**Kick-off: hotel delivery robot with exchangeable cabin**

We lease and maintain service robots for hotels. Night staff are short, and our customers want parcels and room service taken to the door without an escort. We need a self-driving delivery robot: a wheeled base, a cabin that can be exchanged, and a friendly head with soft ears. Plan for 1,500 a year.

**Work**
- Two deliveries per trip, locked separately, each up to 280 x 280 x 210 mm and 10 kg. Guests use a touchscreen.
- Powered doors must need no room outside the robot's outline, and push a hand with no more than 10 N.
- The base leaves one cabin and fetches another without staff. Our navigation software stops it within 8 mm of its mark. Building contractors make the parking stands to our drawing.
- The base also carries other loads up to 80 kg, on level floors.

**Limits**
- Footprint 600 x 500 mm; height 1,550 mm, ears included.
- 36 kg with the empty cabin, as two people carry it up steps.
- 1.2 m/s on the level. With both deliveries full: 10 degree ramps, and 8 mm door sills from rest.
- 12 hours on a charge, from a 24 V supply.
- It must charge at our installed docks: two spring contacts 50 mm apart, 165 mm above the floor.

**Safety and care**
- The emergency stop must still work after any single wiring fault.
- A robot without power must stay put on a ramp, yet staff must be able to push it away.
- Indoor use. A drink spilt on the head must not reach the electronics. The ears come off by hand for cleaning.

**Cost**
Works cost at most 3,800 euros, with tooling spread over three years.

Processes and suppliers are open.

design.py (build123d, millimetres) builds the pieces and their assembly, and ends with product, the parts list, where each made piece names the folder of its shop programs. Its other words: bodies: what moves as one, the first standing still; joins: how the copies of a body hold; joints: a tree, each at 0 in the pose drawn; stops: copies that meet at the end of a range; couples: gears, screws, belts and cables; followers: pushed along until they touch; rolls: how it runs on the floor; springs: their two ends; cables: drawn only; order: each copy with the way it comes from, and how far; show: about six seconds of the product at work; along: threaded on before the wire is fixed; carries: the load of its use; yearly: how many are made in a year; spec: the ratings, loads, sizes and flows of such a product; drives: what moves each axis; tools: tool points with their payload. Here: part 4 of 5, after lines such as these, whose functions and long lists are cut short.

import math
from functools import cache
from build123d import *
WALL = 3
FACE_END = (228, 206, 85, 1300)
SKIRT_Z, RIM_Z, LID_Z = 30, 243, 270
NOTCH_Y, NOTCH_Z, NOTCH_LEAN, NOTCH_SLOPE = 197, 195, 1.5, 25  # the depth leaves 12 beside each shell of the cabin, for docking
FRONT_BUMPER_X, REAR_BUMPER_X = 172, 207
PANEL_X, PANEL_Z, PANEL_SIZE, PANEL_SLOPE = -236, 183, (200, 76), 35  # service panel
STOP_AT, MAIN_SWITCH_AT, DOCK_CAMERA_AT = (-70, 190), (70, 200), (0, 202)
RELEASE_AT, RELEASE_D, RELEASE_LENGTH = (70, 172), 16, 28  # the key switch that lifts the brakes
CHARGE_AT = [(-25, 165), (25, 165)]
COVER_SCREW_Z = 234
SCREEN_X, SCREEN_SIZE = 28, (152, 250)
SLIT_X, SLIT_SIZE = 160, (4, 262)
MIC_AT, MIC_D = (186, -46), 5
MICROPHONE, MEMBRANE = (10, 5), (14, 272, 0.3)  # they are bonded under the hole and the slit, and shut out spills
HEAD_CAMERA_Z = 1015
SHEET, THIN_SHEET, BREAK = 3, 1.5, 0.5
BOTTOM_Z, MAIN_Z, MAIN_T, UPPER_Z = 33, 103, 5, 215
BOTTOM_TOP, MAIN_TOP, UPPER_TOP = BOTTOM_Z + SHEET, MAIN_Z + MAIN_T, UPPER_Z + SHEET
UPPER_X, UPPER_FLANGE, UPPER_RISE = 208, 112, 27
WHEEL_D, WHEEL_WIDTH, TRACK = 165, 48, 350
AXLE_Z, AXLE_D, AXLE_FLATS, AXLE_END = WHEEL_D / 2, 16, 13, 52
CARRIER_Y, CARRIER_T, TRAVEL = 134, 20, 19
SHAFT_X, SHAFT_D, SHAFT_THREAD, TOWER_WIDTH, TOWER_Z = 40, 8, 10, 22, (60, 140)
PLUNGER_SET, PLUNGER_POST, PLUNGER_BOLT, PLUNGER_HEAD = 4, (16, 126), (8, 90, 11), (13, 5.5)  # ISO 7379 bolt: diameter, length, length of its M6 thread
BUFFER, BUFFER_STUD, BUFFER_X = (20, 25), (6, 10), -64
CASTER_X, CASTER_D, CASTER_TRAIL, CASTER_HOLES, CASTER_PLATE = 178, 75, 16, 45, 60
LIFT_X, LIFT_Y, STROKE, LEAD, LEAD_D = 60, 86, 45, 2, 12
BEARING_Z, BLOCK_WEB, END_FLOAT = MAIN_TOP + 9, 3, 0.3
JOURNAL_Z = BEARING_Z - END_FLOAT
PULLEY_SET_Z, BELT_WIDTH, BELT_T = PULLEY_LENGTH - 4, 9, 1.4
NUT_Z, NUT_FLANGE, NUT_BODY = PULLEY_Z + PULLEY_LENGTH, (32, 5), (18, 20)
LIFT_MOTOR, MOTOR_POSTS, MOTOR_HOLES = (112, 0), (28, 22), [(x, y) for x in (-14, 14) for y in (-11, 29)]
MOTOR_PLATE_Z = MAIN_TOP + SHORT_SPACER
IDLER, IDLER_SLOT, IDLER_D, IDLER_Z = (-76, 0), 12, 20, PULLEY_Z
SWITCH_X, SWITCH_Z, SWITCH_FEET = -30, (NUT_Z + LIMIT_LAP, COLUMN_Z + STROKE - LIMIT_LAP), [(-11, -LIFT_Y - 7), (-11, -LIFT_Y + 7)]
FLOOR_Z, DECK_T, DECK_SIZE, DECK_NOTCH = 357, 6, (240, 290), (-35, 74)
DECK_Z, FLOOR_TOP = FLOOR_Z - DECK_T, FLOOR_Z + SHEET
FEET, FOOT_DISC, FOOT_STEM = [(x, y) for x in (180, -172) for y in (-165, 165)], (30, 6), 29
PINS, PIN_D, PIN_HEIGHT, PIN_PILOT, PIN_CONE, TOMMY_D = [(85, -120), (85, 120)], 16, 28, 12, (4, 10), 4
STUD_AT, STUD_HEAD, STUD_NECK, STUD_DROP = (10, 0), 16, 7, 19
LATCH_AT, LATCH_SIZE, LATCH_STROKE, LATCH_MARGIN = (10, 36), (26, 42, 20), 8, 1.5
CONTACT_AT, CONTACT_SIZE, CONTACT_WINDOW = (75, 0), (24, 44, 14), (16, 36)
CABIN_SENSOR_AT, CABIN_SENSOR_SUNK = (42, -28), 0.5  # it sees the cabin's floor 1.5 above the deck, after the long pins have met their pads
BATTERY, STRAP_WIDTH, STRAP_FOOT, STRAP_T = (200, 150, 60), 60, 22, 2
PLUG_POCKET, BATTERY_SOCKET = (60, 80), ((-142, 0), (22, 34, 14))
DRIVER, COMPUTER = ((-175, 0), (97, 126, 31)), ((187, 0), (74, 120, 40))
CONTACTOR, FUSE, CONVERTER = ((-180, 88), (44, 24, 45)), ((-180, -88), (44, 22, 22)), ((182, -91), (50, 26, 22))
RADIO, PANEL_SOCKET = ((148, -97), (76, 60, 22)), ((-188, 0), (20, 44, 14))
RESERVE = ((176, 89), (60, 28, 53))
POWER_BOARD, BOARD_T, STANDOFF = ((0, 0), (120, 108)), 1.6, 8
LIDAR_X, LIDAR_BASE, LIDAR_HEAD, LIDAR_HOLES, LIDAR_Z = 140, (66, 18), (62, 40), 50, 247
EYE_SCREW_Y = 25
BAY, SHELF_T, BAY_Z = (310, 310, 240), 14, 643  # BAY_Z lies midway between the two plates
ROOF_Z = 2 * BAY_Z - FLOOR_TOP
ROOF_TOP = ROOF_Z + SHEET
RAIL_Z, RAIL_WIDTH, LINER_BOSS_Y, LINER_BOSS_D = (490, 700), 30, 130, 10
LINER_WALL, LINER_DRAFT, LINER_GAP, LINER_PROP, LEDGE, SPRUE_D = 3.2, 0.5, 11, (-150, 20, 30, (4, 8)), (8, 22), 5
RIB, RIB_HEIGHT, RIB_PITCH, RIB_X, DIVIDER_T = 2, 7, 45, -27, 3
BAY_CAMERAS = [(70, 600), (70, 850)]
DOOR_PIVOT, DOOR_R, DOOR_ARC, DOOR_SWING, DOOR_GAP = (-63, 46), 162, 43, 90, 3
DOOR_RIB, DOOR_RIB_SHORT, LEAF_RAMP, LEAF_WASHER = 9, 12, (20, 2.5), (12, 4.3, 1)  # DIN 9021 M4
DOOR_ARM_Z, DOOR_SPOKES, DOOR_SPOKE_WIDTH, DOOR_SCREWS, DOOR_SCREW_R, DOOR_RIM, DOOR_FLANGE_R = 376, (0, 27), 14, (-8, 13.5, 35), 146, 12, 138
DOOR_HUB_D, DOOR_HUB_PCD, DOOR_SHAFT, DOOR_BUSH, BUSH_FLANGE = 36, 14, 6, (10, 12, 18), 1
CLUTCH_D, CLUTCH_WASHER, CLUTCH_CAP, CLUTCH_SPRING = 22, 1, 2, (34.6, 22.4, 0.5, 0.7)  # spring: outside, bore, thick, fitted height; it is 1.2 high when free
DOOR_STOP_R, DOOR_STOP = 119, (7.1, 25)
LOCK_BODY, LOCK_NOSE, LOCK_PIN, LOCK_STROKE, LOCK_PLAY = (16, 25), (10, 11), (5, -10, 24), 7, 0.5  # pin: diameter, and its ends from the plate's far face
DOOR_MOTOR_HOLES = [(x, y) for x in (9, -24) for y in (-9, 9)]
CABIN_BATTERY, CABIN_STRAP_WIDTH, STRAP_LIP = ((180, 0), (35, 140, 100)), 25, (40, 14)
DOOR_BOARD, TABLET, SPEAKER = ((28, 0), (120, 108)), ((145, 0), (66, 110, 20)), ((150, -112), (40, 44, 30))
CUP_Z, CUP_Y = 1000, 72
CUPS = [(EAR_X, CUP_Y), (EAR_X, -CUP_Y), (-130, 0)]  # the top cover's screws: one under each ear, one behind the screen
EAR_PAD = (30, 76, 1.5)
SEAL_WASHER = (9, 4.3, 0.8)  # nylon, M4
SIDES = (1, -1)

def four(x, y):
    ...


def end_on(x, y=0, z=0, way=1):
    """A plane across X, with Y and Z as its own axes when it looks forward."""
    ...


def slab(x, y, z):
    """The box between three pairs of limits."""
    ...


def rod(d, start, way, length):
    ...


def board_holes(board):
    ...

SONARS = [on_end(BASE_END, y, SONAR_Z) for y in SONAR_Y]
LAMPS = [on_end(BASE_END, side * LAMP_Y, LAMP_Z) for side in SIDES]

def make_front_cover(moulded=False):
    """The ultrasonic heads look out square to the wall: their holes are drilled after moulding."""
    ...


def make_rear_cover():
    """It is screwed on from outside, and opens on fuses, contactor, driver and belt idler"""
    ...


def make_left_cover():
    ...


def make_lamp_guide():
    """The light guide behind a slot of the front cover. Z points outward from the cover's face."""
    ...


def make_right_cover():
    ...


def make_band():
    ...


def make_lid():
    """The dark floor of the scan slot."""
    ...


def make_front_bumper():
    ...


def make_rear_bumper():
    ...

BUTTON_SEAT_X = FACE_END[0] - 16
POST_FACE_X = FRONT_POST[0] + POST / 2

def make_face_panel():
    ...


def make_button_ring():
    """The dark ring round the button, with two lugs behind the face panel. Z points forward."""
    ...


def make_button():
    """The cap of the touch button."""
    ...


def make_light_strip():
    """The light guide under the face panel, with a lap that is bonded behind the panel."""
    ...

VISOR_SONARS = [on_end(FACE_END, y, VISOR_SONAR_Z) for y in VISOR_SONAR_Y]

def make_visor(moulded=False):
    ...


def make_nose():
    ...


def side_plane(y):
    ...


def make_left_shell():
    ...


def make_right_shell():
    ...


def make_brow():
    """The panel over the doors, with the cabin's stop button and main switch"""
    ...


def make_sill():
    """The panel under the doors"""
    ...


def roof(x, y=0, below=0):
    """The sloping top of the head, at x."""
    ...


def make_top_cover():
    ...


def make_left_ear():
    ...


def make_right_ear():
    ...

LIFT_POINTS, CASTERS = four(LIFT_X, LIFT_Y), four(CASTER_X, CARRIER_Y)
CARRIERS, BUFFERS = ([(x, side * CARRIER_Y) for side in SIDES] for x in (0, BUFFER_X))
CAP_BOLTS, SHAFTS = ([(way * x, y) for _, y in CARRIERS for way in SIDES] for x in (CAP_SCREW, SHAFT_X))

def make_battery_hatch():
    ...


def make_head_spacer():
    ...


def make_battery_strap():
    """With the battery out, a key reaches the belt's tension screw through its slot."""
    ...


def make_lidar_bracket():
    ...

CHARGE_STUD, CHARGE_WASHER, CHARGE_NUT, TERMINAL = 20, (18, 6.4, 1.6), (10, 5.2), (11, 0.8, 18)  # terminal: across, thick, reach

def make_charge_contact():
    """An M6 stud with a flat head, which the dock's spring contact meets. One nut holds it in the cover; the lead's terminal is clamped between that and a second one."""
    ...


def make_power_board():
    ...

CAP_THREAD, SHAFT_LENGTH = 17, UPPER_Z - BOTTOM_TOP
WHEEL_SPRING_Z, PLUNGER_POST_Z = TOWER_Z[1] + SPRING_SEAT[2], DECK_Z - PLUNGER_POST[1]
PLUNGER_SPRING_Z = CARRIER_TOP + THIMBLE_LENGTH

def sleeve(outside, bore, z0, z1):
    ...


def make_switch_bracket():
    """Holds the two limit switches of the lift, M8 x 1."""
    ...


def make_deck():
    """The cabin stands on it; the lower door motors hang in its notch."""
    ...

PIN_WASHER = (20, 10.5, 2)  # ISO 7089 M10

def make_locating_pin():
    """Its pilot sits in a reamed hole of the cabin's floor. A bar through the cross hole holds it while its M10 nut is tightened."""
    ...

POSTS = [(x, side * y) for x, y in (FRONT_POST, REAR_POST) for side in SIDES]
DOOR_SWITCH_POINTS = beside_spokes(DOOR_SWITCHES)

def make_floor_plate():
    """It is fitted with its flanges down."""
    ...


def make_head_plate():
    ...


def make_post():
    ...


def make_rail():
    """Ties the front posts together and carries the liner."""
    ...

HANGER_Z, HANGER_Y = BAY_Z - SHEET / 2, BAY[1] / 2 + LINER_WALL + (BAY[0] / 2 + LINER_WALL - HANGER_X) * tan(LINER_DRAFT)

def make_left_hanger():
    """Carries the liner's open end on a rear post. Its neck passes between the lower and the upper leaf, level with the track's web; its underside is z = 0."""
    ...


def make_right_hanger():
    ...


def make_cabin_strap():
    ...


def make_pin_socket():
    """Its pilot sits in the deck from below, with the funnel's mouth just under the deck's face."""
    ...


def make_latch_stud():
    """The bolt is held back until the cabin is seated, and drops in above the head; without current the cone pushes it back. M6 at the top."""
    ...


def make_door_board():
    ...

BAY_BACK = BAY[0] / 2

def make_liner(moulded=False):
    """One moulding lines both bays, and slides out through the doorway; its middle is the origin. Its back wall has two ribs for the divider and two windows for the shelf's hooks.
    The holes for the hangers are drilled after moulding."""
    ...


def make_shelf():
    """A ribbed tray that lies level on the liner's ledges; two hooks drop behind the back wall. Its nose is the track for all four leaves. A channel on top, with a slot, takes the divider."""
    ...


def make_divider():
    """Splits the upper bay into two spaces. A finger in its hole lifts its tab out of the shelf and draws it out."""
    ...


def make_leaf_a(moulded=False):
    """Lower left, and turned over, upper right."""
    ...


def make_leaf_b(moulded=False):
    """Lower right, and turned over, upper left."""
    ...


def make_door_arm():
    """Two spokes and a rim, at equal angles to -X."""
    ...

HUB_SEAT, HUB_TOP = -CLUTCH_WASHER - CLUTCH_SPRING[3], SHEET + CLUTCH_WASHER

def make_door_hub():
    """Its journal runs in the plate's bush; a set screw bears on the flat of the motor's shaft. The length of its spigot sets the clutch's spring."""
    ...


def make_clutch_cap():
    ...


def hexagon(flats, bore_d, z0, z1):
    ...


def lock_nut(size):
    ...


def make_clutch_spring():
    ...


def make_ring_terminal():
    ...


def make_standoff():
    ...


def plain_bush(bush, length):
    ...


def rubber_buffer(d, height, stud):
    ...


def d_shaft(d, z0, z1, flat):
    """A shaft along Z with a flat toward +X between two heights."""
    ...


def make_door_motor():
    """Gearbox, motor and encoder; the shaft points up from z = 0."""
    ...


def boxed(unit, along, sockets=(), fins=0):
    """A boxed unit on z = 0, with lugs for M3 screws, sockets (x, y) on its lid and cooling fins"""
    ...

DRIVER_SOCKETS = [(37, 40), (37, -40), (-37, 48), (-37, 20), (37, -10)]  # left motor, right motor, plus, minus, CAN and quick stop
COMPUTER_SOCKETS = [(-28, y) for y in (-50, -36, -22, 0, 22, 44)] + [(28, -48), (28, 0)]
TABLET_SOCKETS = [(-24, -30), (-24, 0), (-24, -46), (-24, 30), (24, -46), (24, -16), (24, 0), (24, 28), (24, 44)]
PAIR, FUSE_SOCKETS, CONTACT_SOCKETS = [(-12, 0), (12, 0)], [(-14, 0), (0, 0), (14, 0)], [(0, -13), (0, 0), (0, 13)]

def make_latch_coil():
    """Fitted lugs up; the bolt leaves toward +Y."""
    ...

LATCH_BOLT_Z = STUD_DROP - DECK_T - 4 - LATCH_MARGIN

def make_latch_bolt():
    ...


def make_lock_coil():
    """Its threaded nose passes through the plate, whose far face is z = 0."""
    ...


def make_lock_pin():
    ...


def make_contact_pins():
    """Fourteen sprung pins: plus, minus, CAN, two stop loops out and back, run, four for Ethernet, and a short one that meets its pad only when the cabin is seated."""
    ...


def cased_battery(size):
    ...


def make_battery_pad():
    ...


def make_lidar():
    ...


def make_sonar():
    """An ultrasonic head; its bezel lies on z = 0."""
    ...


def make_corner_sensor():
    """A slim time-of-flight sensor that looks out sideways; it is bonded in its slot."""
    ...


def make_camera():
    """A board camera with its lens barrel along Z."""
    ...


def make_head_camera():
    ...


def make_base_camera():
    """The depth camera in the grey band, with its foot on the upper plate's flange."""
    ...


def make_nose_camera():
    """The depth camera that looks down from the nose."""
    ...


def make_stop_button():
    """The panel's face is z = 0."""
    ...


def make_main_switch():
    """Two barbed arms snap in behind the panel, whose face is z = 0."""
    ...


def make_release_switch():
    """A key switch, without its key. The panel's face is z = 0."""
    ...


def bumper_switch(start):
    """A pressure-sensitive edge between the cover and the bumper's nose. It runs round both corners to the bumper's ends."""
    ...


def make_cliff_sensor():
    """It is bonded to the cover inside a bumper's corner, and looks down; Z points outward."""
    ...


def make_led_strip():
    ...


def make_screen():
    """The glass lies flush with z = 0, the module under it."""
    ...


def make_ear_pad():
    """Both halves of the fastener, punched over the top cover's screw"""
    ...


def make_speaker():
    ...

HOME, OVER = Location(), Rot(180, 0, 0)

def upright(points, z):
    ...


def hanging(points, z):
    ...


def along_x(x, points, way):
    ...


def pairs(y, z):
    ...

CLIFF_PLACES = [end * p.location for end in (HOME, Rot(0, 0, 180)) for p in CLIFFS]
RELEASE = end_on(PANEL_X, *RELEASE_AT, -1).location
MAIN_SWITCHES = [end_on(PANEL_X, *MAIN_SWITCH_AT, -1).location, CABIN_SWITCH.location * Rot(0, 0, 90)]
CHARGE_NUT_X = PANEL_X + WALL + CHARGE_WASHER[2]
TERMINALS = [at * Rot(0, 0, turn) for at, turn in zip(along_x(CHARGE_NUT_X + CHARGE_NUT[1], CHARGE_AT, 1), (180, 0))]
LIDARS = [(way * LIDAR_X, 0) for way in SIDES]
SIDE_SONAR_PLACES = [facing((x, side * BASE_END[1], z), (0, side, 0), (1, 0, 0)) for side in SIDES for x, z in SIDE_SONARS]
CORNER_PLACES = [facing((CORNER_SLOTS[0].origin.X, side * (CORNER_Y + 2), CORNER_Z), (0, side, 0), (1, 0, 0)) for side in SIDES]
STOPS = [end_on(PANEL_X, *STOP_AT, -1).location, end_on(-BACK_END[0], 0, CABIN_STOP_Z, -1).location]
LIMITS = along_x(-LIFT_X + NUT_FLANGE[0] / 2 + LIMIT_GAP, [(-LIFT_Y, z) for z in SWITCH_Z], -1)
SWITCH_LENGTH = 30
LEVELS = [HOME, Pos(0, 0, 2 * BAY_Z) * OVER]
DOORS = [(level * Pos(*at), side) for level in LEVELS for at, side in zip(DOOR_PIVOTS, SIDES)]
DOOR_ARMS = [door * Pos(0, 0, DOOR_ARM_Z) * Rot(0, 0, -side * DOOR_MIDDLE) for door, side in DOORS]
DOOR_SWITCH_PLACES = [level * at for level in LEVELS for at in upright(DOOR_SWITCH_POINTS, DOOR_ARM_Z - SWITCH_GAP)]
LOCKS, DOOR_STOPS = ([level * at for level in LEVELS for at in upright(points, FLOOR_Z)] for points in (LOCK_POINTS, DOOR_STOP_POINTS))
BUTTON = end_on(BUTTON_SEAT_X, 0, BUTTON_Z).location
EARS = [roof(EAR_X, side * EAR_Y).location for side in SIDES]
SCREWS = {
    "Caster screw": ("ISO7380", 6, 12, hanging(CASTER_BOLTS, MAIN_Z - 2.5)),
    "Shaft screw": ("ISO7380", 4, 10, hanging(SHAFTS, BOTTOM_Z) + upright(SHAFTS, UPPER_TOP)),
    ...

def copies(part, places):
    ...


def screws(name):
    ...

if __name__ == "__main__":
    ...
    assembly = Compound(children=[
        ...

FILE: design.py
        Pos(SWITCH_X, -LIFT_Y, MAIN_TOP) * make_switch_bracket(),  # Switch bracket-1
        *copies(rod(8, (0, 0, 0), (0, 0, -1), SWITCH_LENGTH), LIMITS),  # Limit switch
        *copies(rod(8, (0, 0, 0), (0, 0, -1), SWITCH_LENGTH), DOOR_SWITCH_PLACES),  # End switch
        Pos(*CABIN_SENSOR_AT, FLOOR_Z - CABIN_SENSOR_SUNK) * rod(8, (0, 0, 0), (0, 0, -1), SWITCH_LENGTH),  # Cabin sensor-1
        *copies(hexagon(13, 8, 0, 4), along_x(SWITCH_X + SHEET, [(-LIFT_Y, z) for z in SWITCH_Z], 1) + [level * at for level in LEVELS for at in hanging(DOOR_SWITCH_POINTS, FLOOR_Z)] + hanging([CABIN_SENSOR_AT], DECK_Z)),  # Switch nut
        Pos(0, 0, DECK_Z) * make_deck(),  # Deck-1
        *copies(make_locating_pin(), hanging(PINS, FLOOR_Z)),  # Locating pin
        *copies(sleeve(*PIN_WASHER[:2], 0, PIN_WASHER[2]), upright(PINS, FLOOR_TOP)),  # Pin washer
        *copies(lock_nut(10), upright(PINS, FLOOR_TOP + PIN_WASHER[2])),  # Pin nut
        Pos(*LATCH_AT, DECK_Z) * OVER * make_latch_coil(),  # Latch coil-1
        Pos(*LATCH_AT, DECK_Z) * OVER * make_latch_bolt(),  # Latch bolt-1
        Pos(*CONTACT_AT, DECK_Z) * OVER * make_contact_pins(),  # Contact pins-1
        Pos(0, 0, BOTTOM_Z) * cased_battery(BATTERY),  # Battery-1
        Pos(0, 0, BOTTOM_Z - SHEET) * make_battery_hatch(),  # Battery hatch-1
        *copies(make_battery_pad(), [Pos(0, 0, BOTTOM_Z + BATTERY[2]), Pos(*CABIN_BATTERY[0], FLOOR_TOP + CABIN_BATTERY[1][2])]),  # Battery pad
        Pos(0, 0, BOTTOM_TOP) * make_battery_strap(),  # Battery strap-1
        Pos(*BATTERY_SOCKET[0], MAIN_Z) * OVER * boxed(BATTERY_SOCKET, 1, [(0, 0)]),  # Battery socket-1
        Pos(*PANEL_SOCKET[0], UPPER_Z) * OVER * boxed(PANEL_SOCKET, 1),  # Panel socket-1
        Pos(*DRIVER[0], MAIN_TOP) * boxed(DRIVER, 1, DRIVER_SOCKETS, 15),  # Servo driver-1
        Pos(*COMPUTER[0], MAIN_TOP) * boxed(COMPUTER, 1, COMPUTER_SOCKETS, 15),  # Navigation computer-1
        Pos(*CONTACTOR[0], MAIN_TOP) * boxed(CONTACTOR, 0, PAIR + [(0, 0)]),  # Contactor-1
        Pos(*FUSE[0], MAIN_TOP) * boxed(FUSE, 0, FUSE_SOCKETS),  # Fuse-1
        Pos(*CONVERTER[0], MAIN_TOP) * boxed(CONVERTER, 0, PAIR),  # Converter-1
        Pos(*RESERVE[0], MAIN_TOP) * boxed(RESERVE, 0, PAIR),  # Reserve battery-1
        Pos(*RADIO[0], UPPER_TOP) * boxed(RADIO, 0),  # Radio-1
        Pos(*POWER_BOARD[0], MAIN_TOP + STANDOFF) * make_power_board(),  # Power board-1
        *copies(make_standoff(), upright(board_holes(POWER_BOARD), MAIN_TOP) + upright(board_holes(DOOR_BOARD), ROOF_TOP)),  # Standoff
        *copies(make_lidar_bracket(), upright(LIDARS, UPPER_TOP)),  # Lidar bracket
        *copies(make_lidar(), upright(LIDARS, LIDAR_Z)),  # Lidar
        HOME * make_base_camera(),  # Base camera-1
        *copies(make_cliff_sensor(), CLIFF_PLACES),  # Cliff sensor
        *copies(make_sonar(), [p.location for p in SONARS] + SIDE_SONAR_PLACES + [p.location for p in VISOR_SONARS]),  # Sonar
        *copies(make_corner_sensor(), CORNER_PLACES),  # Corner sensor
        *copies(make_camera(), along_x(PANEL_X + WALL, [DOCK_CAMERA_AT], -1) + along_x(BAY_BACK + LINER_WALL, BAY_CAMERAS, -1)),  # Camera
        *copies(make_stop_button(), STOPS),  # Stop button
        *copies(sleeve(30, 22, 0, 5), [stop * Pos(0, 0, -WALL - 5 - sag) for stop, sag in zip(STOPS, (0, 0.1))]),  # Stop nut
        *copies(make_main_switch(), MAIN_SWITCHES),  # Main switch
        RELEASE * make_release_switch(),  # Release switch-1
        RELEASE * hexagon(19, RELEASE_D, -WALL - 3, -WALL),  # Release nut-1
        *copies(make_charge_contact(), along_x(PANEL_X, CHARGE_AT, -1)),  # Charge contact
        *copies(sleeve(*CHARGE_WASHER[:2], 0, CHARGE_WASHER[2]), along_x(PANEL_X + WALL, CHARGE_AT, 1)),  # Contact washer
        *copies(hexagon(CHARGE_NUT[0], 6, 0, CHARGE_NUT[1]), along_x(CHARGE_NUT_X, CHARGE_AT, 1)),  # Contact nut
        *copies(make_ring_terminal(), TERMINALS),  # Ring terminal
        *copies(lock_nut(6), [at * Pos(0, 0, TERMINAL[1]) for at in TERMINALS] + upright([STUD_AT], FLOOR_TOP)),  # Stud nut
        HOME * make_front_cover(),  # Front cover-1
        HOME * make_rear_cover(),  # Rear cover-1
        HOME * make_left_cover(),  # Left cover-1
        HOME * make_right_cover(),  # Right cover-1
        *copies(make_lamp_guide(), [p.location for p in LAMPS]),  # Lamp guide
        *copies(slab((-38, 38), (-5, 5), (-WALL - 4.5, -WALL - 2.5)), [p.location for p in LAMPS]),  # Lamp
        HOME * make_band(),  # Band-1
        Pos(0, 0, LID_Z - WALL) * make_lid(),  # Lid-1
        HOME * make_front_bumper(),  # Front bumper-1
        Rot(0, 0, 180) * make_rear_bumper(),  # Rear bumper-1
        HOME * bumper_switch(FRONT_BUMPER_X),  # Bumper switch-1
        Rot(0, 0, 180) * bumper_switch(REAR_BUMPER_X),  # Rear bumper switch-1
        Pos(0, 0, FLOOR_TOP) * OVER * make_floor_plate(),  # Floor plate-1
        Pos(0, 0, ROOF_Z) * make_head_plate(),  # Head plate-1
        *copies(make_post(), upright(POSTS, FLOOR_TOP)),  # Post
        *copies(make_rail(), along_x(POST_FACE_X, [(0, z) for z in RAIL_Z], 1)),  # Rail
        *copies(make_pin_socket(), hanging(PINS, DECK_Z)),  # Pin socket
        Pos(*STUD_AT, FLOOR_Z) * make_latch_stud(),  # Latch stud-1
        Pos(*CONTACT_AT, FLOOR_TOP) * boxed((CONTACT_AT, CONTACT_SIZE), 1),  # Contact pads-1
        Pos(*CABIN_BATTERY[0], FLOOR_TOP) * cased_battery(CABIN_BATTERY[1]),  # Cabin battery-1
        Pos(*CABIN_BATTERY[0], FLOOR_TOP) * make_cabin_strap(),  # Cabin strap-1
        Pos(LINER_PROP[0], 0, FLOOR_TOP) * rubber_buffer(*LINER_PROP[1:]),  # Liner buffer-1
        Pos(0, 0, BAY_Z) * make_liner(),  # Liner-1
        Pos(0, 0, HANGER_Z) * make_left_hanger(),  # Left hanger-1
        Pos(0, 0, HANGER_Z) * make_right_hanger(),  # Right hanger-1
        Pos(0, 0, BAY_Z) * make_shelf(),  # Shelf-1
        side_plane(DIVIDER_T / 2).location * Pos(BAY_BACK - 1, BAY_Z + SHELF_T / 2) * make_divider(),  # Divider-1
        *copies(make_door_motor(), [door * Pos(0, 0, FLOOR_Z) for door, _ in DOORS]),  # Door motor
        *copies(d_shaft(DOOR_SHAFT - 0.02, -10, 15, (4, 16)), [arm * Pos(0, 0, FLOOR_Z - DOOR_ARM_Z) for arm in DOOR_ARMS]),  # Door motor shaft
        *copies(plain_bush(DOOR_BUSH, 4), [door * Pos(0, 0, FLOOR_TOP) for door, _ in DOORS]),  # Door bush
        *copies(make_door_hub(), DOOR_ARMS),  # Door hub
        *copies(make_door_arm(), DOOR_ARMS),  # Door arm
        *copies(make_clutch_spring(), [arm * Pos(0, 0, HUB_SEAT) for arm in DOOR_ARMS]),  # Clutch spring
        *copies(sleeve(DOOR_HUB_D, CLUTCH_D + 0.2, 0, CLUTCH_WASHER), [arm * Pos(0, 0, z) for z in (-CLUTCH_WASHER, SHEET) for arm in DOOR_ARMS]),  # Friction washer
        *copies(make_clutch_cap(), [arm * Pos(0, 0, HUB_TOP) for arm in DOOR_ARMS]),  # Clutch cap
        *copies(sleeve(DOOR_STOP[0], 5, 0, DOOR_STOP[1]), DOOR_STOPS),  # Door stop
        *copies(make_lock_coil(), LOCKS),  # Lock coil
        *copies(make_lock_pin(), LOCKS),  # Lock pin
        *copies(hexagon(16, LOCK_NOSE[0], 0, 5), [lock * Pos(0, 0, SHEET) for lock in LOCKS]),  # Lock nut
        *copies(make_leaf_a(), [door * Pos(0, 0, DOOR_ARM_Z) for door, side in DOORS if side > 0]),  # Leaf A
        *copies(make_leaf_b(), [door * Pos(0, 0, DOOR_ARM_Z) for door, side in DOORS if side < 0]),  # Leaf B
        *copies(sleeve(*LEAF_WASHER[:2], -LEAF_WASHER[2], 0), SCREWS["Leaf screw"][3]),  # Leaf washer
        *copies(sleeve(*LEAF_WASHER[:2], -LEAF_WASHER[2], 0), SCREWS["Liner side screw"][3]),  # Liner washer
        HOME * make_face_panel(),  # Face panel-1
        BUTTON * make_button_ring(),  # Button ring-1
        BUTTON * make_button(),  # Button-1
        BUTTON * rod(50, (0, 0, FACE_END[0] - BUTTON_SEAT_X - WALL), (0, 0, -1), 4),  # Touch sensor-1
        HOME * make_light_strip(),  # Light strip-1
        HOME * make_led_strip(),  # LED strip-1
        HOME * make_visor(),  # Visor-1
        HOME * make_nose(),  # Nose-1
        HOME * make_nose_camera(),  # Nose camera-1
        HOME * make_left_shell(),  # Left shell-1
        HOME * make_right_shell(),  # Right shell-1
        HOME * make_brow(),  # Brow-1
        HOME * make_sill(),  # Sill-1
        Pos(*DOOR_BOARD[0], ROOF_TOP + STANDOFF) * make_door_board(),  # Door board-1
        Pos(*TABLET[0], ROOF_TOP) * boxed(TABLET, 1, TABLET_SOCKETS, 13),  # Display computer-1
        Pos(*SPEAKER[0], ROOF_TOP) * make_speaker(),  # Speaker-1
        *copies(make_head_spacer(), upright(CUPS, ROOF_TOP)),  # Head spacer
        HOME * make_top_cover(),  # Top cover-1
        roof(SLIT_X, 0, WALL).location * slab(*[(-size / 2, size / 2) for size in MEMBRANE[:2]], (-MEMBRANE[2], 0)),  # Membrane-1
        roof(*MIC_AT, WALL).location * rod(MICROPHONE[0], (0, 0, 0), (0, 0, -1), MICROPHONE[1]),  # Microphone-1
        *copies(sleeve(*SEAL_WASHER[:2], 0, SEAL_WASHER[2]), upright(CUPS, CUP_Z + WALL)),  # Sealing washer
        end_on(FACE_END[0] - 9, 0, HEAD_CAMERA_Z).location * make_head_camera(),  # Head camera-1
        roof(SCREEN_X).location * make_screen(),  # Screen-1
        *copies(make_ear_pad(), [EARS[0], EARS[1] * Rot(0, 0, 180)]),  # Ear pad
        EARS[0] * Pos(0, 0, EAR_PAD[2]) * make_left_ear(),  # Left ear-1
        EARS[1] * Pos(0, 0, EAR_PAD[2]) * make_right_ear(),  # Right ear-1
        *screws("Caster screw"),  # Caster screw
        *screws("Shaft screw"),  # Shaft screw
        *screws("Bottom plate screw"),  # Bottom plate screw
        *screws("Main plate screw"),  # Main plate screw
        *screws("Upper spacer screw"),  # Upper spacer screw
        *screws("Upper plate screw"),  # Upper plate screw
        *screws("Bump post screw"),  # Bump post screw
        *screws("Hatch screw"),  # Hatch screw
        *screws("Cap screw"),  # Cap screw
        *screws("Strap screw"),  # Strap screw
        *screws("Block screw"),  # Block screw
        *screws("Journal screw"),  # Journal screw
        *screws("Pulley set screw"),  # Pulley set screw
        *screws("Column set screw"),  # Column set screw
        *screws("Lift motor screw"),  # Lift motor screw
        *screws("Motor post screw"),  # Motor post screw
        *screws("Motor plate screw"),  # Motor plate screw
        *screws("Tension screw"),  # Tension screw
        *screws("Idler screw"),  # Idler screw
        *screws("Switch bracket screw"),  # Switch bracket screw
        *screws("Unit screw"),  # Unit screw
        *screws("Power board screw"),  # Power board screw
        *screws("Guide screw"),  # Guide screw
        *screws("Lid spacer screw"),  # Lid spacer screw
        *screws("Lid screw"),  # Lid screw
        *screws("Lidar screw"),  # Lidar screw
        *screws("Lidar foot screw"),  # Lidar foot screw
        *screws("Radio screw"),  # Radio screw
        *screws("Plug socket screw"),  # Plug socket screw
        *screws("Base camera screw"),  # Base camera screw
        *screws("Cover screw"),  # Cover screw
        *screws("Rear cover screw"),  # Rear cover screw
        *screws("Lug screw"),  # Lug screw
        *screws("Deck screw"),  # Deck screw
        *screws("Deck unit screw"),  # Deck unit screw
        *screws("Lower post screw"),  # Lower post screw
        *screws("Upper post screw"),  # Upper post screw
        *screws("Rail screw"),  # Rail screw
        *screws("Liner screw"),  # Liner screw

        *screws("Hanger screw"),  # Hanger screw
        *screws("Liner side screw"),  # Liner side screw
        *screws("Door motor screw"),  # Door motor screw
        *screws("Door hub screw"),  # Door hub screw
        *screws("Door set screw"),  # Door set screw
        *screws("Leaf screw"),  # Leaf screw
        *screws("Socket screw"),  # Socket screw
        *screws("Cabin strap screw"),  # Cabin strap screw
        *screws("Pad block screw"),  # Pad block screw
        *screws("Face screw"),  # Face screw
        *screws("Visor screw"),  # Visor screw
        *screws("Button screw"),  # Button screw
        *screws("Nose camera screw"),  # Nose camera screw
        *screws("Shell screw"),  # Shell screw
        *screws("Back panel screw"),  # Back panel screw
        *screws("Head unit screw"),  # Head unit screw
        *screws("Door board screw"),  # Door board screw
        *screws("Head spacer screw"),  # Head spacer screw
        *screws("Top cover screw"),  # Top cover screw
    ])


# ================================================================ the product
UP, DOWN, FORE, AFT, LEFT, RIGHT = [0, 0, 1], [0, 0, -1], [1, 0, 0], [-1, 0, 0], [0, 1, 0], [0, -1, 0]
WHITE, BLACK, ALLOY, ZINC = "white plastic", "black plastic", "aluminium", "zinc steel"
SHEET_ALLOY, BAR_ALLOY, STEEL, ACETAL = "aluminium 5052-H32", "aluminium 6061-T6", "mild steel S235", "acetal (POM)"
STAINLESS, BRASS, SPRING_STEEL = "stainless steel 303", "brass C360", "spring steel"
WHEELS, DOOR_NAMES = ("left", "right"), ("lower left", "lower right", "upper right", "upper left")
LEAVES = ("Leaf A-1", "Leaf B-1", "Leaf A-2", "Leaf B-2")


def some(name, *numbers):
    return [f"{name}-{k}" for k in numbers]


def run(name, last, first=1):
    return some(name, *range(first, last + 1))


def every(*names):
    return [copy for name in names for copy in run(name, len(SCREWS[name][3]))]


def share(name, k, each):
    """The kth lot of so many copies."""
    return run(name, k * each, (k - 1) * each + 1)


def thread(male, d, pitch, start, end):
    return {"male": male, "d": d, "pitch": pitch, "from": list(start), "to": list(end)}


def bought(name, finish, grams, material="ABS", threads=()):
    return {"bought": name, "finish": finish, "grams": grams, "material": material} | ({"threads": list(threads)} if threads else {})


MADE = {
    (STEEL, "black paint"): ["Bottom plate"],
    (STEEL, ZINC): ["Axle cap", "Switch bracket", "Left hanger", "Right hanger"],
    (SPRING_STEEL, ZINC): ["Wheel spring", "Plunger spring"],
    (SHEET_ALLOY, ALLOY): ["Main plate", "Upper plate", "Motor plate", "Battery hatch", "Battery strap", "Lidar bracket", "Floor plate", "Head plate", "Rail", "Cabin strap", "Door arm", "Clutch cap"],
    (SHEET_ALLOY, "black anodised aluminium"): ["Deck"],
    (BAR_ALLOY, ALLOY): ["Lower spacer", "Upper spacer", "Short spacer", "Head spacer", "Idler post", "Wheel carrier", "Pillar", "Bearing block", "Post", "Door hub"],
    (BAR_ALLOY, "black anodised aluminium"): ["Column", "Plunger post"],
    (STAINLESS, "stainless steel"): ["Locating pin", "Latch stud"],
    (BRASS, "nickel"): ["Charge contact"],
    (ACETAL, BLACK): ["Guide bush", "Pin socket", "Thimble"],
    ("ABS", WHITE): ["Front cover", "Rear cover", "Left cover", "Right cover", "Face panel", "Button", "Nose", "Left shell", "Right shell", "Brow", "Sill", "Top cover", "Leaf A", "Leaf B"],
    ("ABS", "light grey plastic"): ["Liner", "Shelf", "Divider"],
    ("ABS", "#8e9094 plastic"): ["Band"],
    ("ABS", BLACK): ["Lid"],
    ("PC", "#0c0c0e plastic"): ["Visor"],
    ("PC", "#3c3e42 plastic"): ["Button ring"],
    ("PC", "#ffffff plastic"): ["Light strip"],
    ("PC", "#c8ccd2 plastic"): ["Lamp guide"],
    ("rubber EPDM", "#f0f0f0 plastic"): ["Front bumper", "Rear bumper"],
    ("foam", "#f2eeee plastic"): ["Left ear", "Right ear"],
    ("FR4", "green plastic"): ["Power board", "Door board"],
}
HUB_MOTOR = "servo hub motor 6.5 inch 24 V 160 W with 1400-line encoder and spring-applied brake 24 V 10 W, 10 N m holding, 8 N m slipping"
CASTER, LEAD_SET, THRUST = "plate caster 75 mm, 16 mm trail, polyurethane, ball-race swivel", "lead screw Tr12x2 with flanged bronze nut and machined end", "thrust ball bearing F8-22M"
LIFT_DRIVE, DOOR_DRIVE = "worm gear motor 24 V 50 W 20:1 with Hall encoder", "worm gear motor 24 V 4 W 1 N m 6 rpm with Hall encoder"
IDLER_UNIT, LATCH = "smooth belt idler 20 mm on ball bearings", "solenoid bolt 24 V 8 W, spring return, 8 mm stroke"
SAFETY_EDGE = "pressure-sensitive safety edge 24 V, normally closed, curved"
LOCK = "tubular solenoid lock 24 V 3 W, 5 mm pin sprung out, 7 mm stroke, M10x1 nose"
BOUGHT = {
    "Clinch nut": {"bought": "CLINCH M6"}, "Door stop": {"bought": "STANDOFF M5x25"}, "Pin nut": {"bought": "ISO7040 M10"}, "Stud nut": {"bought": "ISO7040 M6"},
    "Small clinch nut": {"bought": "CLINCH M4"}, "Buffer nut": {"bought": "ISO10511 M4"}, "Pin washer": {"bought": "ISO7089 M10"}, "Contact nut": {"bought": "ISO4032 M6", "finish": "brass", "material": "brass"},
    "Leaf washer": bought("washer DIN 9021 M4", ZINC, 1, "steel"), "Ring terminal": bought("ring terminal M6 for 2.5 mm2", "tin", 1, "copper"),
    "Spring seat": {"bought": "NYLON M8"}, "Sealing washer": {"bought": "NYLON M4"}, "Foot nut": {"bought": "ISO4035 M6"}, "Lock nut": {"bought": "ISO4035 M10x1"},
    "Liner washer": bought("washer DIN 9021 M4", ZINC, 1, "steel"), "Ball bush": bought("linear ball bush LM8UU, 8 x 15 x 24", "steel", 13, "steel"),
    "Guide shaft": bought(f"hardened and ground shaft 8 h6 x {SHAFT_LENGTH}, ends tapped M4", "chrome", 69, "steel", [thread(False, 4, 0.7, (0, 0, z), (0, 0, z + way * SHAFT_THREAD)) for z, way in ((0, 1), (SHAFT_LENGTH, -1))]),
    "Plunger bolt": bought("shoulder screw ISO 7379 8 x 90, M6", "blackened steel", 43, "steel", [thread(True, 6, 1, (0, 0, 0), (0, 0, -PLUNGER_BOLT[2]))]),
    "Rear foot": bought("levelling foot 30, M6 x 29", BLACK, 11, "PA6", [thread(True, 6, 1, (0, 0, FOOT_DISC[1]), (0, 0, FOOT_DISC[1] + FOOT_STEM))]),
    "Clutch spring": bought("disc spring 34.6 x 22.4 x 0.5, 1.2 high, 120 N", "blackened steel", 2, SPRING_STEEL), "Friction washer": bought("friction washer 36 x 22.2 x 1", "dark grey plastic", 1, "phenolic laminate"),
    "Lock coil": bought(LOCK, ZINC, 35, "steel", [thread(True, LOCK_NOSE[0], 1, (0, 0, 0), (0, 0, LOCK_NOSE[1]))]), "Lock pin": bought(LOCK, "steel", 5, "steel"),
    "Bearing inner ring": {"bought": "BEARING 608"}, "Bearing outer ring": {"bought": "BEARING 608"},
    "Contact washer": bought("washer DIN 9021 M6", ZINC, 3, "steel"), "Main switch": bought("snap-in rocker switch 24 V 10 A for a 19.2 x 12.9 hole", BLACK, 5, "PA6"),
    "Deep grommet": bought("grommet 16 for a 20 hole in 5 mm", "black rubber", 2, "rubber"), "Grommet": bought("grommet 16 for a 20 hole in 3 mm", "black rubber", 2, "rubber"),
    "Caster plate": bought(CASTER, ZINC, 100, "steel"), "Caster fork": bought(CASTER, ZINC, 90, "steel"), "Caster wheel": bought(CASTER, "dark grey rubber", 85, "PA6"),
    "Door bush": bought("flanged plain bearing 10 x 12 x 4", "dark grey plastic", 1, ACETAL),
    "Buffer": bought("rubber buffer 20 x 25, M6 stud", "black rubber", 15, "rubber", [thread(True, 6, 1, (0, 0, 0), (0, 0, -BUFFER_STUD[1]))]),
    "Liner buffer": bought("rubber buffer 20 x 30, M4 stud", "black rubber", 16, "rubber", [thread(True, 4, 0.7, (0, 0, 0), (0, 0, -8))]),
    "Hub stator": bought(HUB_MOTOR, "steel", 660, "steel"), "Hub winding": bought(HUB_MOTOR, "copper", 400, "copper"), "Hub rotor": bought(HUB_MOTOR, ALLOY, 900, "aluminium"),
    "Hub cover": bought(HUB_MOTOR, ALLOY, 110, "aluminium"), "Hub tyre": bought(HUB_MOTOR, "black rubber", 420, "TPU"),
    "Hub brake": bought(HUB_MOTOR, "steel", 600, "steel"), "Hub lining": bought(HUB_MOTOR, "dark grey plastic", 15, "phenolic laminate"),
    "Hub inner ring": bought(HUB_MOTOR, "steel", 12, "steel"), "Hub outer ring": bought(HUB_MOTOR, "steel", 27, "steel"),
    "Thrust seat": bought(THRUST, "steel", 4, "steel"), "Thrust runner": bought(THRUST, "steel", 7, "steel"), "Journal washer": bought("washer DIN 9021 M4", ZINC, 1, "steel"),
    "Lead screw": bought(LEAD_SET, "steel", 60, "steel", [thread(False, 4, 0.7, (0, 0, JOURNAL_Z - NUT_Z), (0, 0, JOURNAL_Z - NUT_Z + 10))]), "Lead nut": bought(LEAD_SET, "bronze", 55, "phosphor bronze"),
    "Pulley": bought("timing pulley HTD 3M, 40 teeth, bore 8", ALLOY, 38, "aluminium", [thread(False, 4, 0.7, (10, 0, PULLEY_SET_Z), (4, 0, PULLEY_SET_Z))]),
    "Belt": bought("timing belt HTD 735-3M-9", "black rubber", 18, "rubber"), "Idler sleeve": bought(IDLER_UNIT, "steel", 4, "steel"), "Idler roller": bought(IDLER_UNIT, ALLOY, 9, "aluminium"),
    "Lift motor": bought(LIFT_DRIVE, "steel", 560, "steel", [thread(False, 4, 0.7, (*at, 0), (*at, 8)) for at in MOTOR_HOLES]), "Lift motor shaft": bought(LIFT_DRIVE, "steel", 20, "steel"),
    "Door motor": bought(DOOR_DRIVE, "steel", 165, "steel", [thread(False, 3, 0.5, (*at, 0), (*at, -6)) for at in DOOR_MOTOR_HOLES]), "Door motor shaft": bought(DOOR_DRIVE, "steel", 6, "steel"),
    "End switch": bought("inductive proximity sensor M8x1 24 V, factor 1, 4 mm range", "nickel", 10, "brass", [thread(True, 8, 1, (0, 0, 0), (0, 0, -SWITCH_LENGTH))]),
    "Limit switch": bought("inductive proximity sensor M8x1 24 V, factor 1, flush, 2 mm range", "nickel", 10, "brass", [thread(True, 8, 1, (0, 0, 0), (0, 0, -SWITCH_LENGTH))]),
    "Cabin sensor": bought("inductive proximity sensor M8x1 24 V, factor 1, flush, 2 mm range, PNP, normally closed", "nickel", 10, "brass", [thread(True, 8, 1, (0, 0, 0), (0, 0, -SWITCH_LENGTH))]),
    "Cliff sensor": bought("miniature optical distance switch 24 V, 20 to 150 mm", BLACK, 6),
    "Switch nut": bought("thin lock nut M8x1", "nickel", 3, "brass", [thread(False, 8, 1, (0, 0, 0), (0, 0, 4))]),
    "Latch coil": bought(LATCH, ZINC, 110, "steel"), "Latch bolt": bought(LATCH, "steel", 18, "steel"),
    "Contact pins": bought("spring contact connector, 14 pins 24 V 3 A, one of them short, with round sockets", BLACK, 35, "PBT-GF30"), "Contact pads": bought("contact pad connector, 14 pads 24 V 3 A", BLACK, 25, "PBT-GF30"),
    "Battery socket": bought("keyed battery socket, 2 poles 60 A and 2 poles 15 A, with lugs", BLACK, 20, "PA6"), "Panel socket": bought("keyed socket, 24 poles 24 V 13 A, with lugs", BLACK, 15, "PA6"),
    "Battery": bought("lithium-ion battery pack 24 V 24 Ah 40 A with protection board, thermistor, and a lead with a plug for power and charge", "blue plastic", 3300),
    "Battery pad": bought("self-adhesive foam pad 20 x 100 x 3", "black rubber", 1, "foam"),
    "Cabin battery": bought("lithium-ion battery pack 24 V 6 Ah with protection board, thermistor, fuse and charger", "blue plastic", 900),
    "Reserve battery": bought("lithium-ion battery pack 24 V 0.8 Ah with protection board, thermistor, fuse and charger, with lugs", "blue plastic", 170),
    "Servo driver": bought("dual servo driver 24 V 2 x 20 A, CAN, with isolated quick-stop input", "black anodised aluminium", 430, "aluminium"),
    "Navigation computer": bought("fanless navigation computer 12 V 15 W with inertial sensor", "dark grey paint", 420, "aluminium"),
    "Contactor": bought("DC contactor 24 V 50 A", BLACK, 110, "PBT-GF30"), "Fuse": bought("fuse block 32 V with three fuses, 40 A, 10 A and 10 A", BLACK, 40, "PBT-GF30"),
    "Converter": bought("DC-DC converter 24 V to 12 V 3 A", ALLOY, 60, "aluminium"), "Radio": bought("Wi-Fi and 4G radio module 5 V 3 W with antennas, USB", BLACK, 90),
    "Standoff": bought("hexagon standoff M3 x 8, male and female", "brass", 2, "brass", [thread(True, 3, 0.5, (0, 0, 0), (0, 0, -5)), thread(False, 3, 0.5, (0, 0, STANDOFF), (0, 0, 2))]),
    "Lidar": bought("lidar 360 degrees 25 m 5 V 2 W", BLACK, 190, threads=[thread(False, 3, 0.5, (*at, 0), (*at, 7)) for at in four(LIDAR_HOLES / 2, LIDAR_HOLES / 2)]),
    "Base camera": bought("depth camera 5 V 2 W with foot", "#0c0c0e plastic", 80, threads=[thread(False, 3, 0.5, (UPPER_X, *at), (UPPER_X + 7, *at)) for at in pairs(EYE_SCREW_Y, COVER_SCREW_Z)]),
    "Nose camera": bought("depth camera 5 V 2 W with lugs", "#0c0c0e plastic", 55), "Camera": bought("board camera 5 V, USB", BLACK, 6), "Head camera": bought("board camera 5 V, USB, long barrel", BLACK, 8),
    "Sonar": bought("ultrasonic sensor 18 mm 5 V, RS-485", "#232326 plastic", 9), "Corner sensor": bought("time-of-flight sensor 5 V, RS-485", "#55575c plastic", 6),
    "Stop button": bought("emergency stop switch 22 mm, three positive-opening NC contacts 24 V 3 A", "red plastic", 45, "PA6", [thread(True, 22, 1, (0, 0, 0), (0, 0, -16))]),
    "Stop nut": bought("ring nut M22x1", BLACK, 3, "PA6", [thread(False, 22, 1, (0, 0, 0), (0, 0, 5))]),
    "Release switch": bought("key switch 16 mm, stays set, one NO and one NC contact 24 V 3 A", "nickel", 22, "zinc", [thread(True, RELEASE_D, 1, (0, 0, 0), (0, 0, -12))]),
    "Release nut": bought("thin nut M16x1", "nickel", 3, "brass", [thread(False, RELEASE_D, 1, (0, 0, -WALL - 3), (0, 0, -WALL))]),
    "Lamp": bought("LED bar 5 V 0.5 W", WHITE, 4), "LED strip": bought("addressable LED strip 5 V 3 W", WHITE, 15, "PET"), "Touch sensor": bought("capacitive touch sensor 5 V, open collector", "green plastic", 8),
    "Bumper switch": bought(SAFETY_EDGE, "black rubber", 130, "rubber EPDM"), "Rear bumper switch": bought(SAFETY_EDGE, "black rubber", 115, "rubber EPDM"),
    "Display computer": bought("display computer 24 V 6 W with amplifier, CAN, Ethernet and wake input", "dark grey paint", 160, "aluminium"), "Speaker": bought("boxed speaker 4 ohm 5 W", BLACK, 70),
    "Membrane": bought("self-adhesive acoustic membrane 14 x 272, polyester film, waterproof IP67", BLACK, 1, "PET"), "Microphone": bought("electret microphone 10 mm 3 V, waterproof IP67, with lead", BLACK, 2),
    "Screen": bought("touchscreen 10.1 inch 1920 x 1080 5 V 4 W", "#6e7176 plastic", 380, "glass"), "Ear pad": bought("self-adhesive hook-and-loop pad", WHITE, 2, "PA6"),
}

HUB_FIXED, HUB_TURNING = ("Hub stator", "Hub winding", "Hub brake"), ("Hub rotor", "Hub cover", "Hub tyre", "Hub lining")


def hub_parts(k, names, ring_name):
    return [f"{name}-{k}" for name in names] + share(ring_name, k, 2)


def each(k, *names):
    return [f"{name}-{k}" for name in names]


CABIN_SCREWS = ("Lower post screw", "Upper post screw", "Rail screw", "Liner screw", "Hanger screw", "Liner side screw", "Door motor screw", "Cabin strap screw", "Pad block screw", "Face screw", "Visor screw",
                "Button screw", "Nose camera screw", "Shell screw", "Back panel screw", "Head unit screw", "Door board screw", "Head spacer screw", "Top cover screw")
BODIES = {
    "chassis": ["Bottom plate-1"],
    **{f"{side} carrier": each(k, "Wheel carrier", "Axle cap") + share("Ball bush", k, 4) + share("Spring seat", k, 2) + share("Cap screw", k, 2) + hub_parts(k, HUB_FIXED, "Hub inner ring") for k, side in enumerate(WHEELS, 1)},
    **{f"{side} plunger": each(k, "Thimble") for k, side in enumerate(WHEELS, 1)},
    **{f"{side} wheel": hub_parts(k, HUB_TURNING, "Hub outer ring") for k, side in enumerate(WHEELS, 1)},
    **{f"caster {k}": each(k, "Caster fork") for k in range(1, 5)},
    **{f"caster wheel {k}": each(k, "Caster wheel") for k in range(1, 5)},
    **{f"screw {k}": each(k, "Lead screw", "Pulley", "Pulley set screw", "Bearing inner ring", "Thrust runner", "Journal washer", "Journal screw") for k in range(1, 5)},
    "lift motor": ["Lift motor shaft-1", "Pulley-5", "Pulley set screw-5"],
    "idler": ["Idler roller-1"],
    "deck": each(1, "Deck", "Latch coil", "Contact pins", "Cabin sensor") + run("Column", 4) + run("Lead nut", 4) + run("Pin socket", 2) + run("Plunger post", 2) + run("Plunger bolt", 2) + run("Plunger spring", 2)
    + ["Switch nut-11"] + every("Column set screw", "Deck screw", "Deck unit screw", "Socket screw"),
    "latch": ["Latch bolt-1"],
    "cabin": each(1, "Floor plate", "Head plate", "Latch stud", "Contact pads", "Cabin battery", "Cabin strap", "Liner buffer", "Liner", "Shelf", "Divider", "Face panel", "Button ring", "Button", "Touch sensor",
                  "Light strip", "LED strip", "Visor", "Nose", "Nose camera", "Left shell", "Right shell", "Brow", "Sill", "Door board", "Display computer", "Speaker", "Top cover", "Head camera", "Screen", "Left ear", "Right ear")
    + run("Post", 4) + run("Rail", 2) + run("Locating pin", 2) + run("Pin washer", 2) + run("Pin nut", 2) + run("Door motor", 4) + run("Door bush", 4) + run("Head spacer", len(CUPS)) + run("Ear pad", 2) + run("Grommet", 8, 4) + run("End switch", 8) + run("Switch nut", 10, 3)
    + run("Standoff", 8, 5) + run("Sonar", 12, 9) + run("Camera", 3, 2) + run("Small clinch nut", 12, 9) + run("Buffer", 6, 5) + run("Clinch nut", 26, 23) + run("Rear foot", 2) + run("Foot nut", 2)
    + each(1, "Left hanger", "Right hanger", "Membrane", "Microphone") + run("Liner washer", 4) + run("Sealing washer", len(CUPS)) + run("Door stop", 8) + run("Lock coil", 4) + run("Lock nut", 4)
    + ["Stop button-2", "Stop nut-2", "Main switch-2", "Stud nut-3", "Buffer nut-1", "Battery pad-2"] + every(*CABIN_SCREWS),
    **{f"{name} door": each(k, "Door motor shaft", "Door hub", "Door set screw", "Clutch spring", "Clutch cap") + some("Friction washer", k, k + 4) + share("Door hub screw", k, 3) for k, name in enumerate(DOOR_NAMES, 1)},
    **{f"{name} clutch": [f"Door arm-{k}", LEAVES[k - 1]] + share("Leaf screw", k, 3) + share("Leaf washer", k, 3) for k, name in enumerate(DOOR_NAMES, 1)},
    **{f"{name} lock": each(k, "Lock pin") for k, name in enumerate(DOOR_NAMES, 1)},
}


def joins(how, base, *lots):
    return [[copy, base, how] for lot in lots for copy in lot]


JOINS = [
    *joins("press", "Main plate-1", run("Clinch nut", 16)), *joins("press", "Bottom plate-1", run("Clinch nut", 22, 17), run("Small clinch nut", 8)),
    *[join for k in (1, 2) for join in joins("press", f"Rail-{k}", share("Small clinch nut", k + 4, 2))],
    ["Battery pad-1", "Battery strap-1", "glue"], ["Battery pad-2", "Cabin strap-1", "glue"],
    *[join for k in (1, 2) for join in joins("glue", f"Wheel carrier-{k}", share("Ball bush", k, 4)) + joins("clamp", f"Axle cap-{k}", each(k, "Hub stator"))],
    *[[*each(k, "Bearing outer ring", "Bearing block"), "press"] for k in range(1, 5)],
    *joins("press", "Floor plate-1", run("Door bush", 2), run("Door stop", 4), run("Clinch nut", 26, 23)), *joins("press", "Head plate-1", run("Door bush", 4, 3), run("Door stop", 8, 5)),
    *joins("glue", "Front cover-1", run("Sonar", 4), run("Corner sensor", 2), run("Lamp guide", 2), run("Cliff sensor", 2), each(1, "Front bumper", "Bumper switch")),
    *joins("glue", "Rear cover-1", run("Cliff sensor", 4, 3), each(1, "Camera", "Rear bumper", "Rear bumper switch")), ["Main switch-1", "Rear cover-1", "snap"], ["Main switch-2", "Brow-1", "snap"],
    *joins("glue", "Left cover-1", run("Sonar", 6, 5)), *joins("glue", "Right cover-1", run("Sonar", 8, 7)),
    *[[f"Lamp-{k}", f"Lamp guide-{k}", "glue"] for k in (1, 2)],
    *joins("glue", "Liner-1", run("Camera", 3, 2)), ["Shelf-1", "Liner-1", "rests"], ["Divider-1", "Shelf-1", "rests"],
    ["Light strip-1", "Face panel-1", "glue"], ["LED strip-1", "Light strip-1", "glue"], ["Button-1", "Button ring-1", "glue"], ["Touch sensor-1", "Button-1", "glue"],
    *joins("glue", "Visor-1", run("Sonar", 12, 9), ["Nose-1"]), *joins("glue", "Top cover-1", each(1, "Screen", "Head camera", "Membrane", "Microphone"), run("Ear pad", 2)),
    ["Left ear-1", "Ear pad-1", "glue"], ["Right ear-1", "Ear pad-2", "glue"],  # each pad is a bonded hook half and a bonded loop half, and the ears peel off
]


def hinge(name, on, at, axis, **more):
    return {"name": name, "type": "hinge", "on": on, "moves": name, "at": list(at), "axis": list(axis), **more}


def slide(name, on, at, axis, span, **more):
    return {"name": name, "type": "slide", "on": on, "moves": name, "at": list(at), "axis": list(axis), "range": list(span), **more}


DOOR_AXES = [((door * Pos(0, 0, FLOOR_TOP)).position, way) for (door, _), way in zip(DOORS, (DOWN, UP, UP, DOWN))]
CABIN_DROP = FLOOR_Z - NOTCH_Z  # how far the side shells hang below the deck
JOINTS = [
    *[slide(f"{name} carrier", "chassis", (SHAFT_X, y, AXLE_Z), UP, (-TRAVEL, TRAVEL), holds_by="load") for name, (_, y) in zip(WHEELS, CARRIERS)],
    *[hinge(f"{name} wheel", f"{name} carrier", (0, side * TRACK / 2, AXLE_Z), LEFT) for name, side in zip(WHEELS, SIDES)],
    *[hinge(f"caster {k}", "chassis", (*at, MAIN_Z - 10), UP) for k, at in enumerate(CASTERS, 1)],
    *[hinge(f"caster wheel {k}", f"caster {k}", (x - CASTER_TRAIL, y, CASTER_D / 2), LEFT) for k, (x, y) in enumerate(CASTERS, 1)],
    {"name": "lift", "type": "slide", "on": "chassis", "moves": "deck", "at": [*LIFT_POINTS[0], UPPER_Z], "axis": UP, "range": [0, STROKE]},
    *[hinge(f"screw {k}", "chassis", (*at, BEARING_Z), UP) for k, at in enumerate(LIFT_POINTS, 1)],
    hinge("lift motor", "chassis", (*LIFT_MOTOR, MOTOR_PLATE_Z), UP), hinge("idler", "chassis", (*IDLER, IDLER_Z + 6), UP),
    *[slide(f"{name} plunger", "deck", (*at, PLUNGER_SPRING_Z), UP, (-PLUNGER_SET, TRAVEL)) for name, at in zip(WHEELS, CARRIERS)],
    slide("latch", "deck", (*LATCH_AT, DECK_Z - LATCH_BOLT_Z), LEFT, (0, LATCH_STROKE)),
    {"name": "cabin", "type": "slide", "on": "deck", "moves": "cabin", "at": [*PINS[0], FLOOR_Z], "axis": UP, "range": [0, CABIN_DROP], "lifts_off": True, "comes_out": True, "after": {"latch": LATCH_STROKE}},
    *[slide(f"{name} lock", "cabin", lock.position, way, (0, LOCK_STROKE)) for name, lock, way in zip(DOOR_NAMES, LOCKS, (DOWN, DOWN, UP, UP))],
    *[hinge(f"{name} door", "cabin", *axis, range=[0, DOOR_SWING], after={f"{name} lock": LOCK_STROKE}) for name, axis in zip(DOOR_NAMES, DOOR_AXES)],
    *[hinge(f"{name} clutch", f"{name} door", *axis, range=[0, DOOR_SWING], after={f"{name} lock": LOCK_STROKE}, holds_by=each(k, "Friction washer", "Door arm")) for k, (name, axis) in enumerate(zip(DOOR_NAMES, DOOR_AXES), 1)],
]
STOPS_AT = [
    *[{"joint": f"{name} carrier", "at": way * TRAVEL, "between": [f"Wheel carrier-{k}", f"Buffer-{buffer}"]} for k, name in enumerate(WHEELS, 1) for way, buffer in ((-1, k), (1, k + 2))],
    *[{"joint": f"{name} plunger", "at": -PLUNGER_SET, "between": each(k, "Thimble", "Plunger bolt")} for k, name in enumerate(WHEELS, 1)],
    *[{"joint": f"{name} lock", "at": LOCK_STROKE, "between": each(k, "Lock pin", "Lock coil")} for k, name in enumerate(DOOR_NAMES, 1)],
    *[{"joint": f"{name} clutch", "at": at, "between": [f"Door arm-{k}", stop]} for k, name in enumerate(DOOR_NAMES, 1) for at, stop in zip((0, DOOR_SWING), share("Door stop", k, 2))],
    {"joint": "lift", "at": 0, "between": ["Lead nut-1", "Pulley-1"]}, {"joint": "lift", "at": STROKE, "between": ["Lead nut-1", "Guide bush-1"]},
    {"joint": "latch", "at": LATCH_STROKE, "between": ["Latch bolt-1", "Latch coil-1"]}, {"joint": "cabin", "at": 0, "between": ["Floor plate-1", "Deck-1"]},
]
SPRINGS = [
    *[{"copy": f"Wheel spring-{k}", "from": [f"{WHEELS[at[1] < 0]} carrier", [*at, WHEEL_SPRING_Z]], "to": ["chassis", [*at, UPPER_Z]]} for k, at in enumerate(SHAFTS, 1)],
    *[{"copy": f"Plunger spring-{k}", "from": [f"{WHEELS[k - 1]} plunger", [*at, PLUNGER_SPRING_Z]], "to": ["deck", [*at, PLUNGER_POST_Z]]} for k, at in enumerate(CARRIERS, 1)],
]
FOLLOWERS = [{"joint": f"{name} plunger", "between": each(k, "Thimble", "Wheel carrier"), "toward": -1} for k, name in enumerate(WHEELS, 1)]
COUPLES = [
    *[{"follows": f"screw {k}", "drive": "lift", "ratio": -360 / LEAD, "between": [f"Lead screw-{k}", f"Lead nut-{k}"], "unit": True} for k in range(1, 5)],
    {"follows": "lift motor", "drive": "screw 1", "between": ["Pulley-5", "Pulley-1"], "belt": "Belt-1"},
    {"follows": "idler", "drive": "screw 3", "between": ["Idler roller-1", "Pulley-3"], "belt": "Belt-1", "crossed": True},
]
# Lift: 50 W at 3000 rpm is 0.16 N m; through the worm (20:1, 55%) and the screws (lead 2, 25%) that is 1,370 N at 5 mm/s with 3 A, and 1,600 N at the bridge's limit.
# Doors: the gearbox peaks at 2 N m, and the clutch passes 1.1 of it.
DRIVES = [
    *[{"joint": f"{name} wheel", "by": each(k, "Hub stator", "Hub rotor"), "rated": 8, "peak": 15, "speed": 972, "brake": True} for k, name in enumerate(WHEELS, 1)],
    {"joint": "lift", "by": ["Lift motor-1", "Lift motor shaft-1"], "rated": 1300, "peak": 1600, "speed": 5},
    {"joint": "latch", "by": ["Latch coil-1", "Latch bolt-1"], "rated": 8, "peak": 12, "speed": 80},
    *[{"joint": f"{name} door", "by": each(k, "Door motor", "Door motor shaft"), "rated": 1, "peak": 2, "speed": 36} for k, name in enumerate(DOOR_NAMES, 1)],
    *[{"joint": f"{name} lock", "by": each(k, "Lock coil", "Lock pin"), "rated": 1, "peak": 2, "speed": 70} for k, name in enumerate(DOOR_NAMES, 1)],
]


def put(copies_, way=None, travel=40, **more):
    return {"put": [copies_] if isinstance(copies_, str) else copies_, **({"from": [round(v, 4) for v in way], "travel": travel} if way else {}), **more}


def group(name, *steps):
    return {"group": name, "steps": list(steps)}


def outward(place, way=1):
    return [way * v for v in Plane(place).z_dir]


def driven(name, first=1, last=None, every_nth=1, brought=None):
    """Steps that drive those screws, one for each direction; brought is the move from the mouth of the hole into the open."""
    _, _, length, places = SCREWS[name]
    ways = {}
    for k, place in list(enumerate(places, 1))[first - 1:last:every_nth]:
        ways.setdefault(tuple(round(v, 4) for v in outward(place)), []).append(f"{name}-{k}")
    return [put(lot, path=[[v * (length + 2) for v in way], brought]) if brought else put(lot, way, length + 2) for way, lot in ways.items()]


def sonars(first, places):
    return [put(f"Sonar-{k}", outward(place), 25) for k, place in enumerate(places, first)]


def lift_unit(k):
    return group(f"lift unit {k}", put(f"Bearing block-{k}"), put(each(k, "Bearing outer ring", "Bearing inner ring"), DOWN), put(each(k, "Thrust seat", "Thrust runner"), UP), put(f"Pulley-{k}", UP),
                 put(each(k, "Lead screw", "Lead nut"), UP), put(f"Journal washer-{k}", DOWN), *driven("Journal screw", k, k), *driven("Pulley set screw", k, k),
                 put(f"Column-{k}", UP, 70), *driven("Column set screw", k, k))


def caster(k):
    return put(each(k, "Caster plate", "Caster fork", "Caster wheel"), DOWN)


def wheel_unit(k, side):
    return group(f"wheel unit {k}", put(f"Wheel carrier-{k}"), put(share("Ball bush", 2 * k - 1, 2), DOWN), put(share("Ball bush", 2 * k, 2), UP),
                 put(hub_parts(k, HUB_FIXED, "Hub inner ring") + hub_parts(k, HUB_TURNING, "Hub outer ring"), [0, side, 0]), put(f"Axle cap-{k}", DOWN), *driven("Cap screw", 2 * k - 1, 2 * k))


def swung_in(k):
    """A leaf comes in from the side, and is swung along the track onto its arm."""
    joint = next(joint for joint in JOINTS if joint["name"] == f"{DOOR_NAMES[k]} door")
    return put(LEAVES[k], LEFT if joint["at"][1] > 0 else RIGHT, 80, turn={"at": joint["at"], "axis": joint["axis"], "angle": DOOR_SWING})
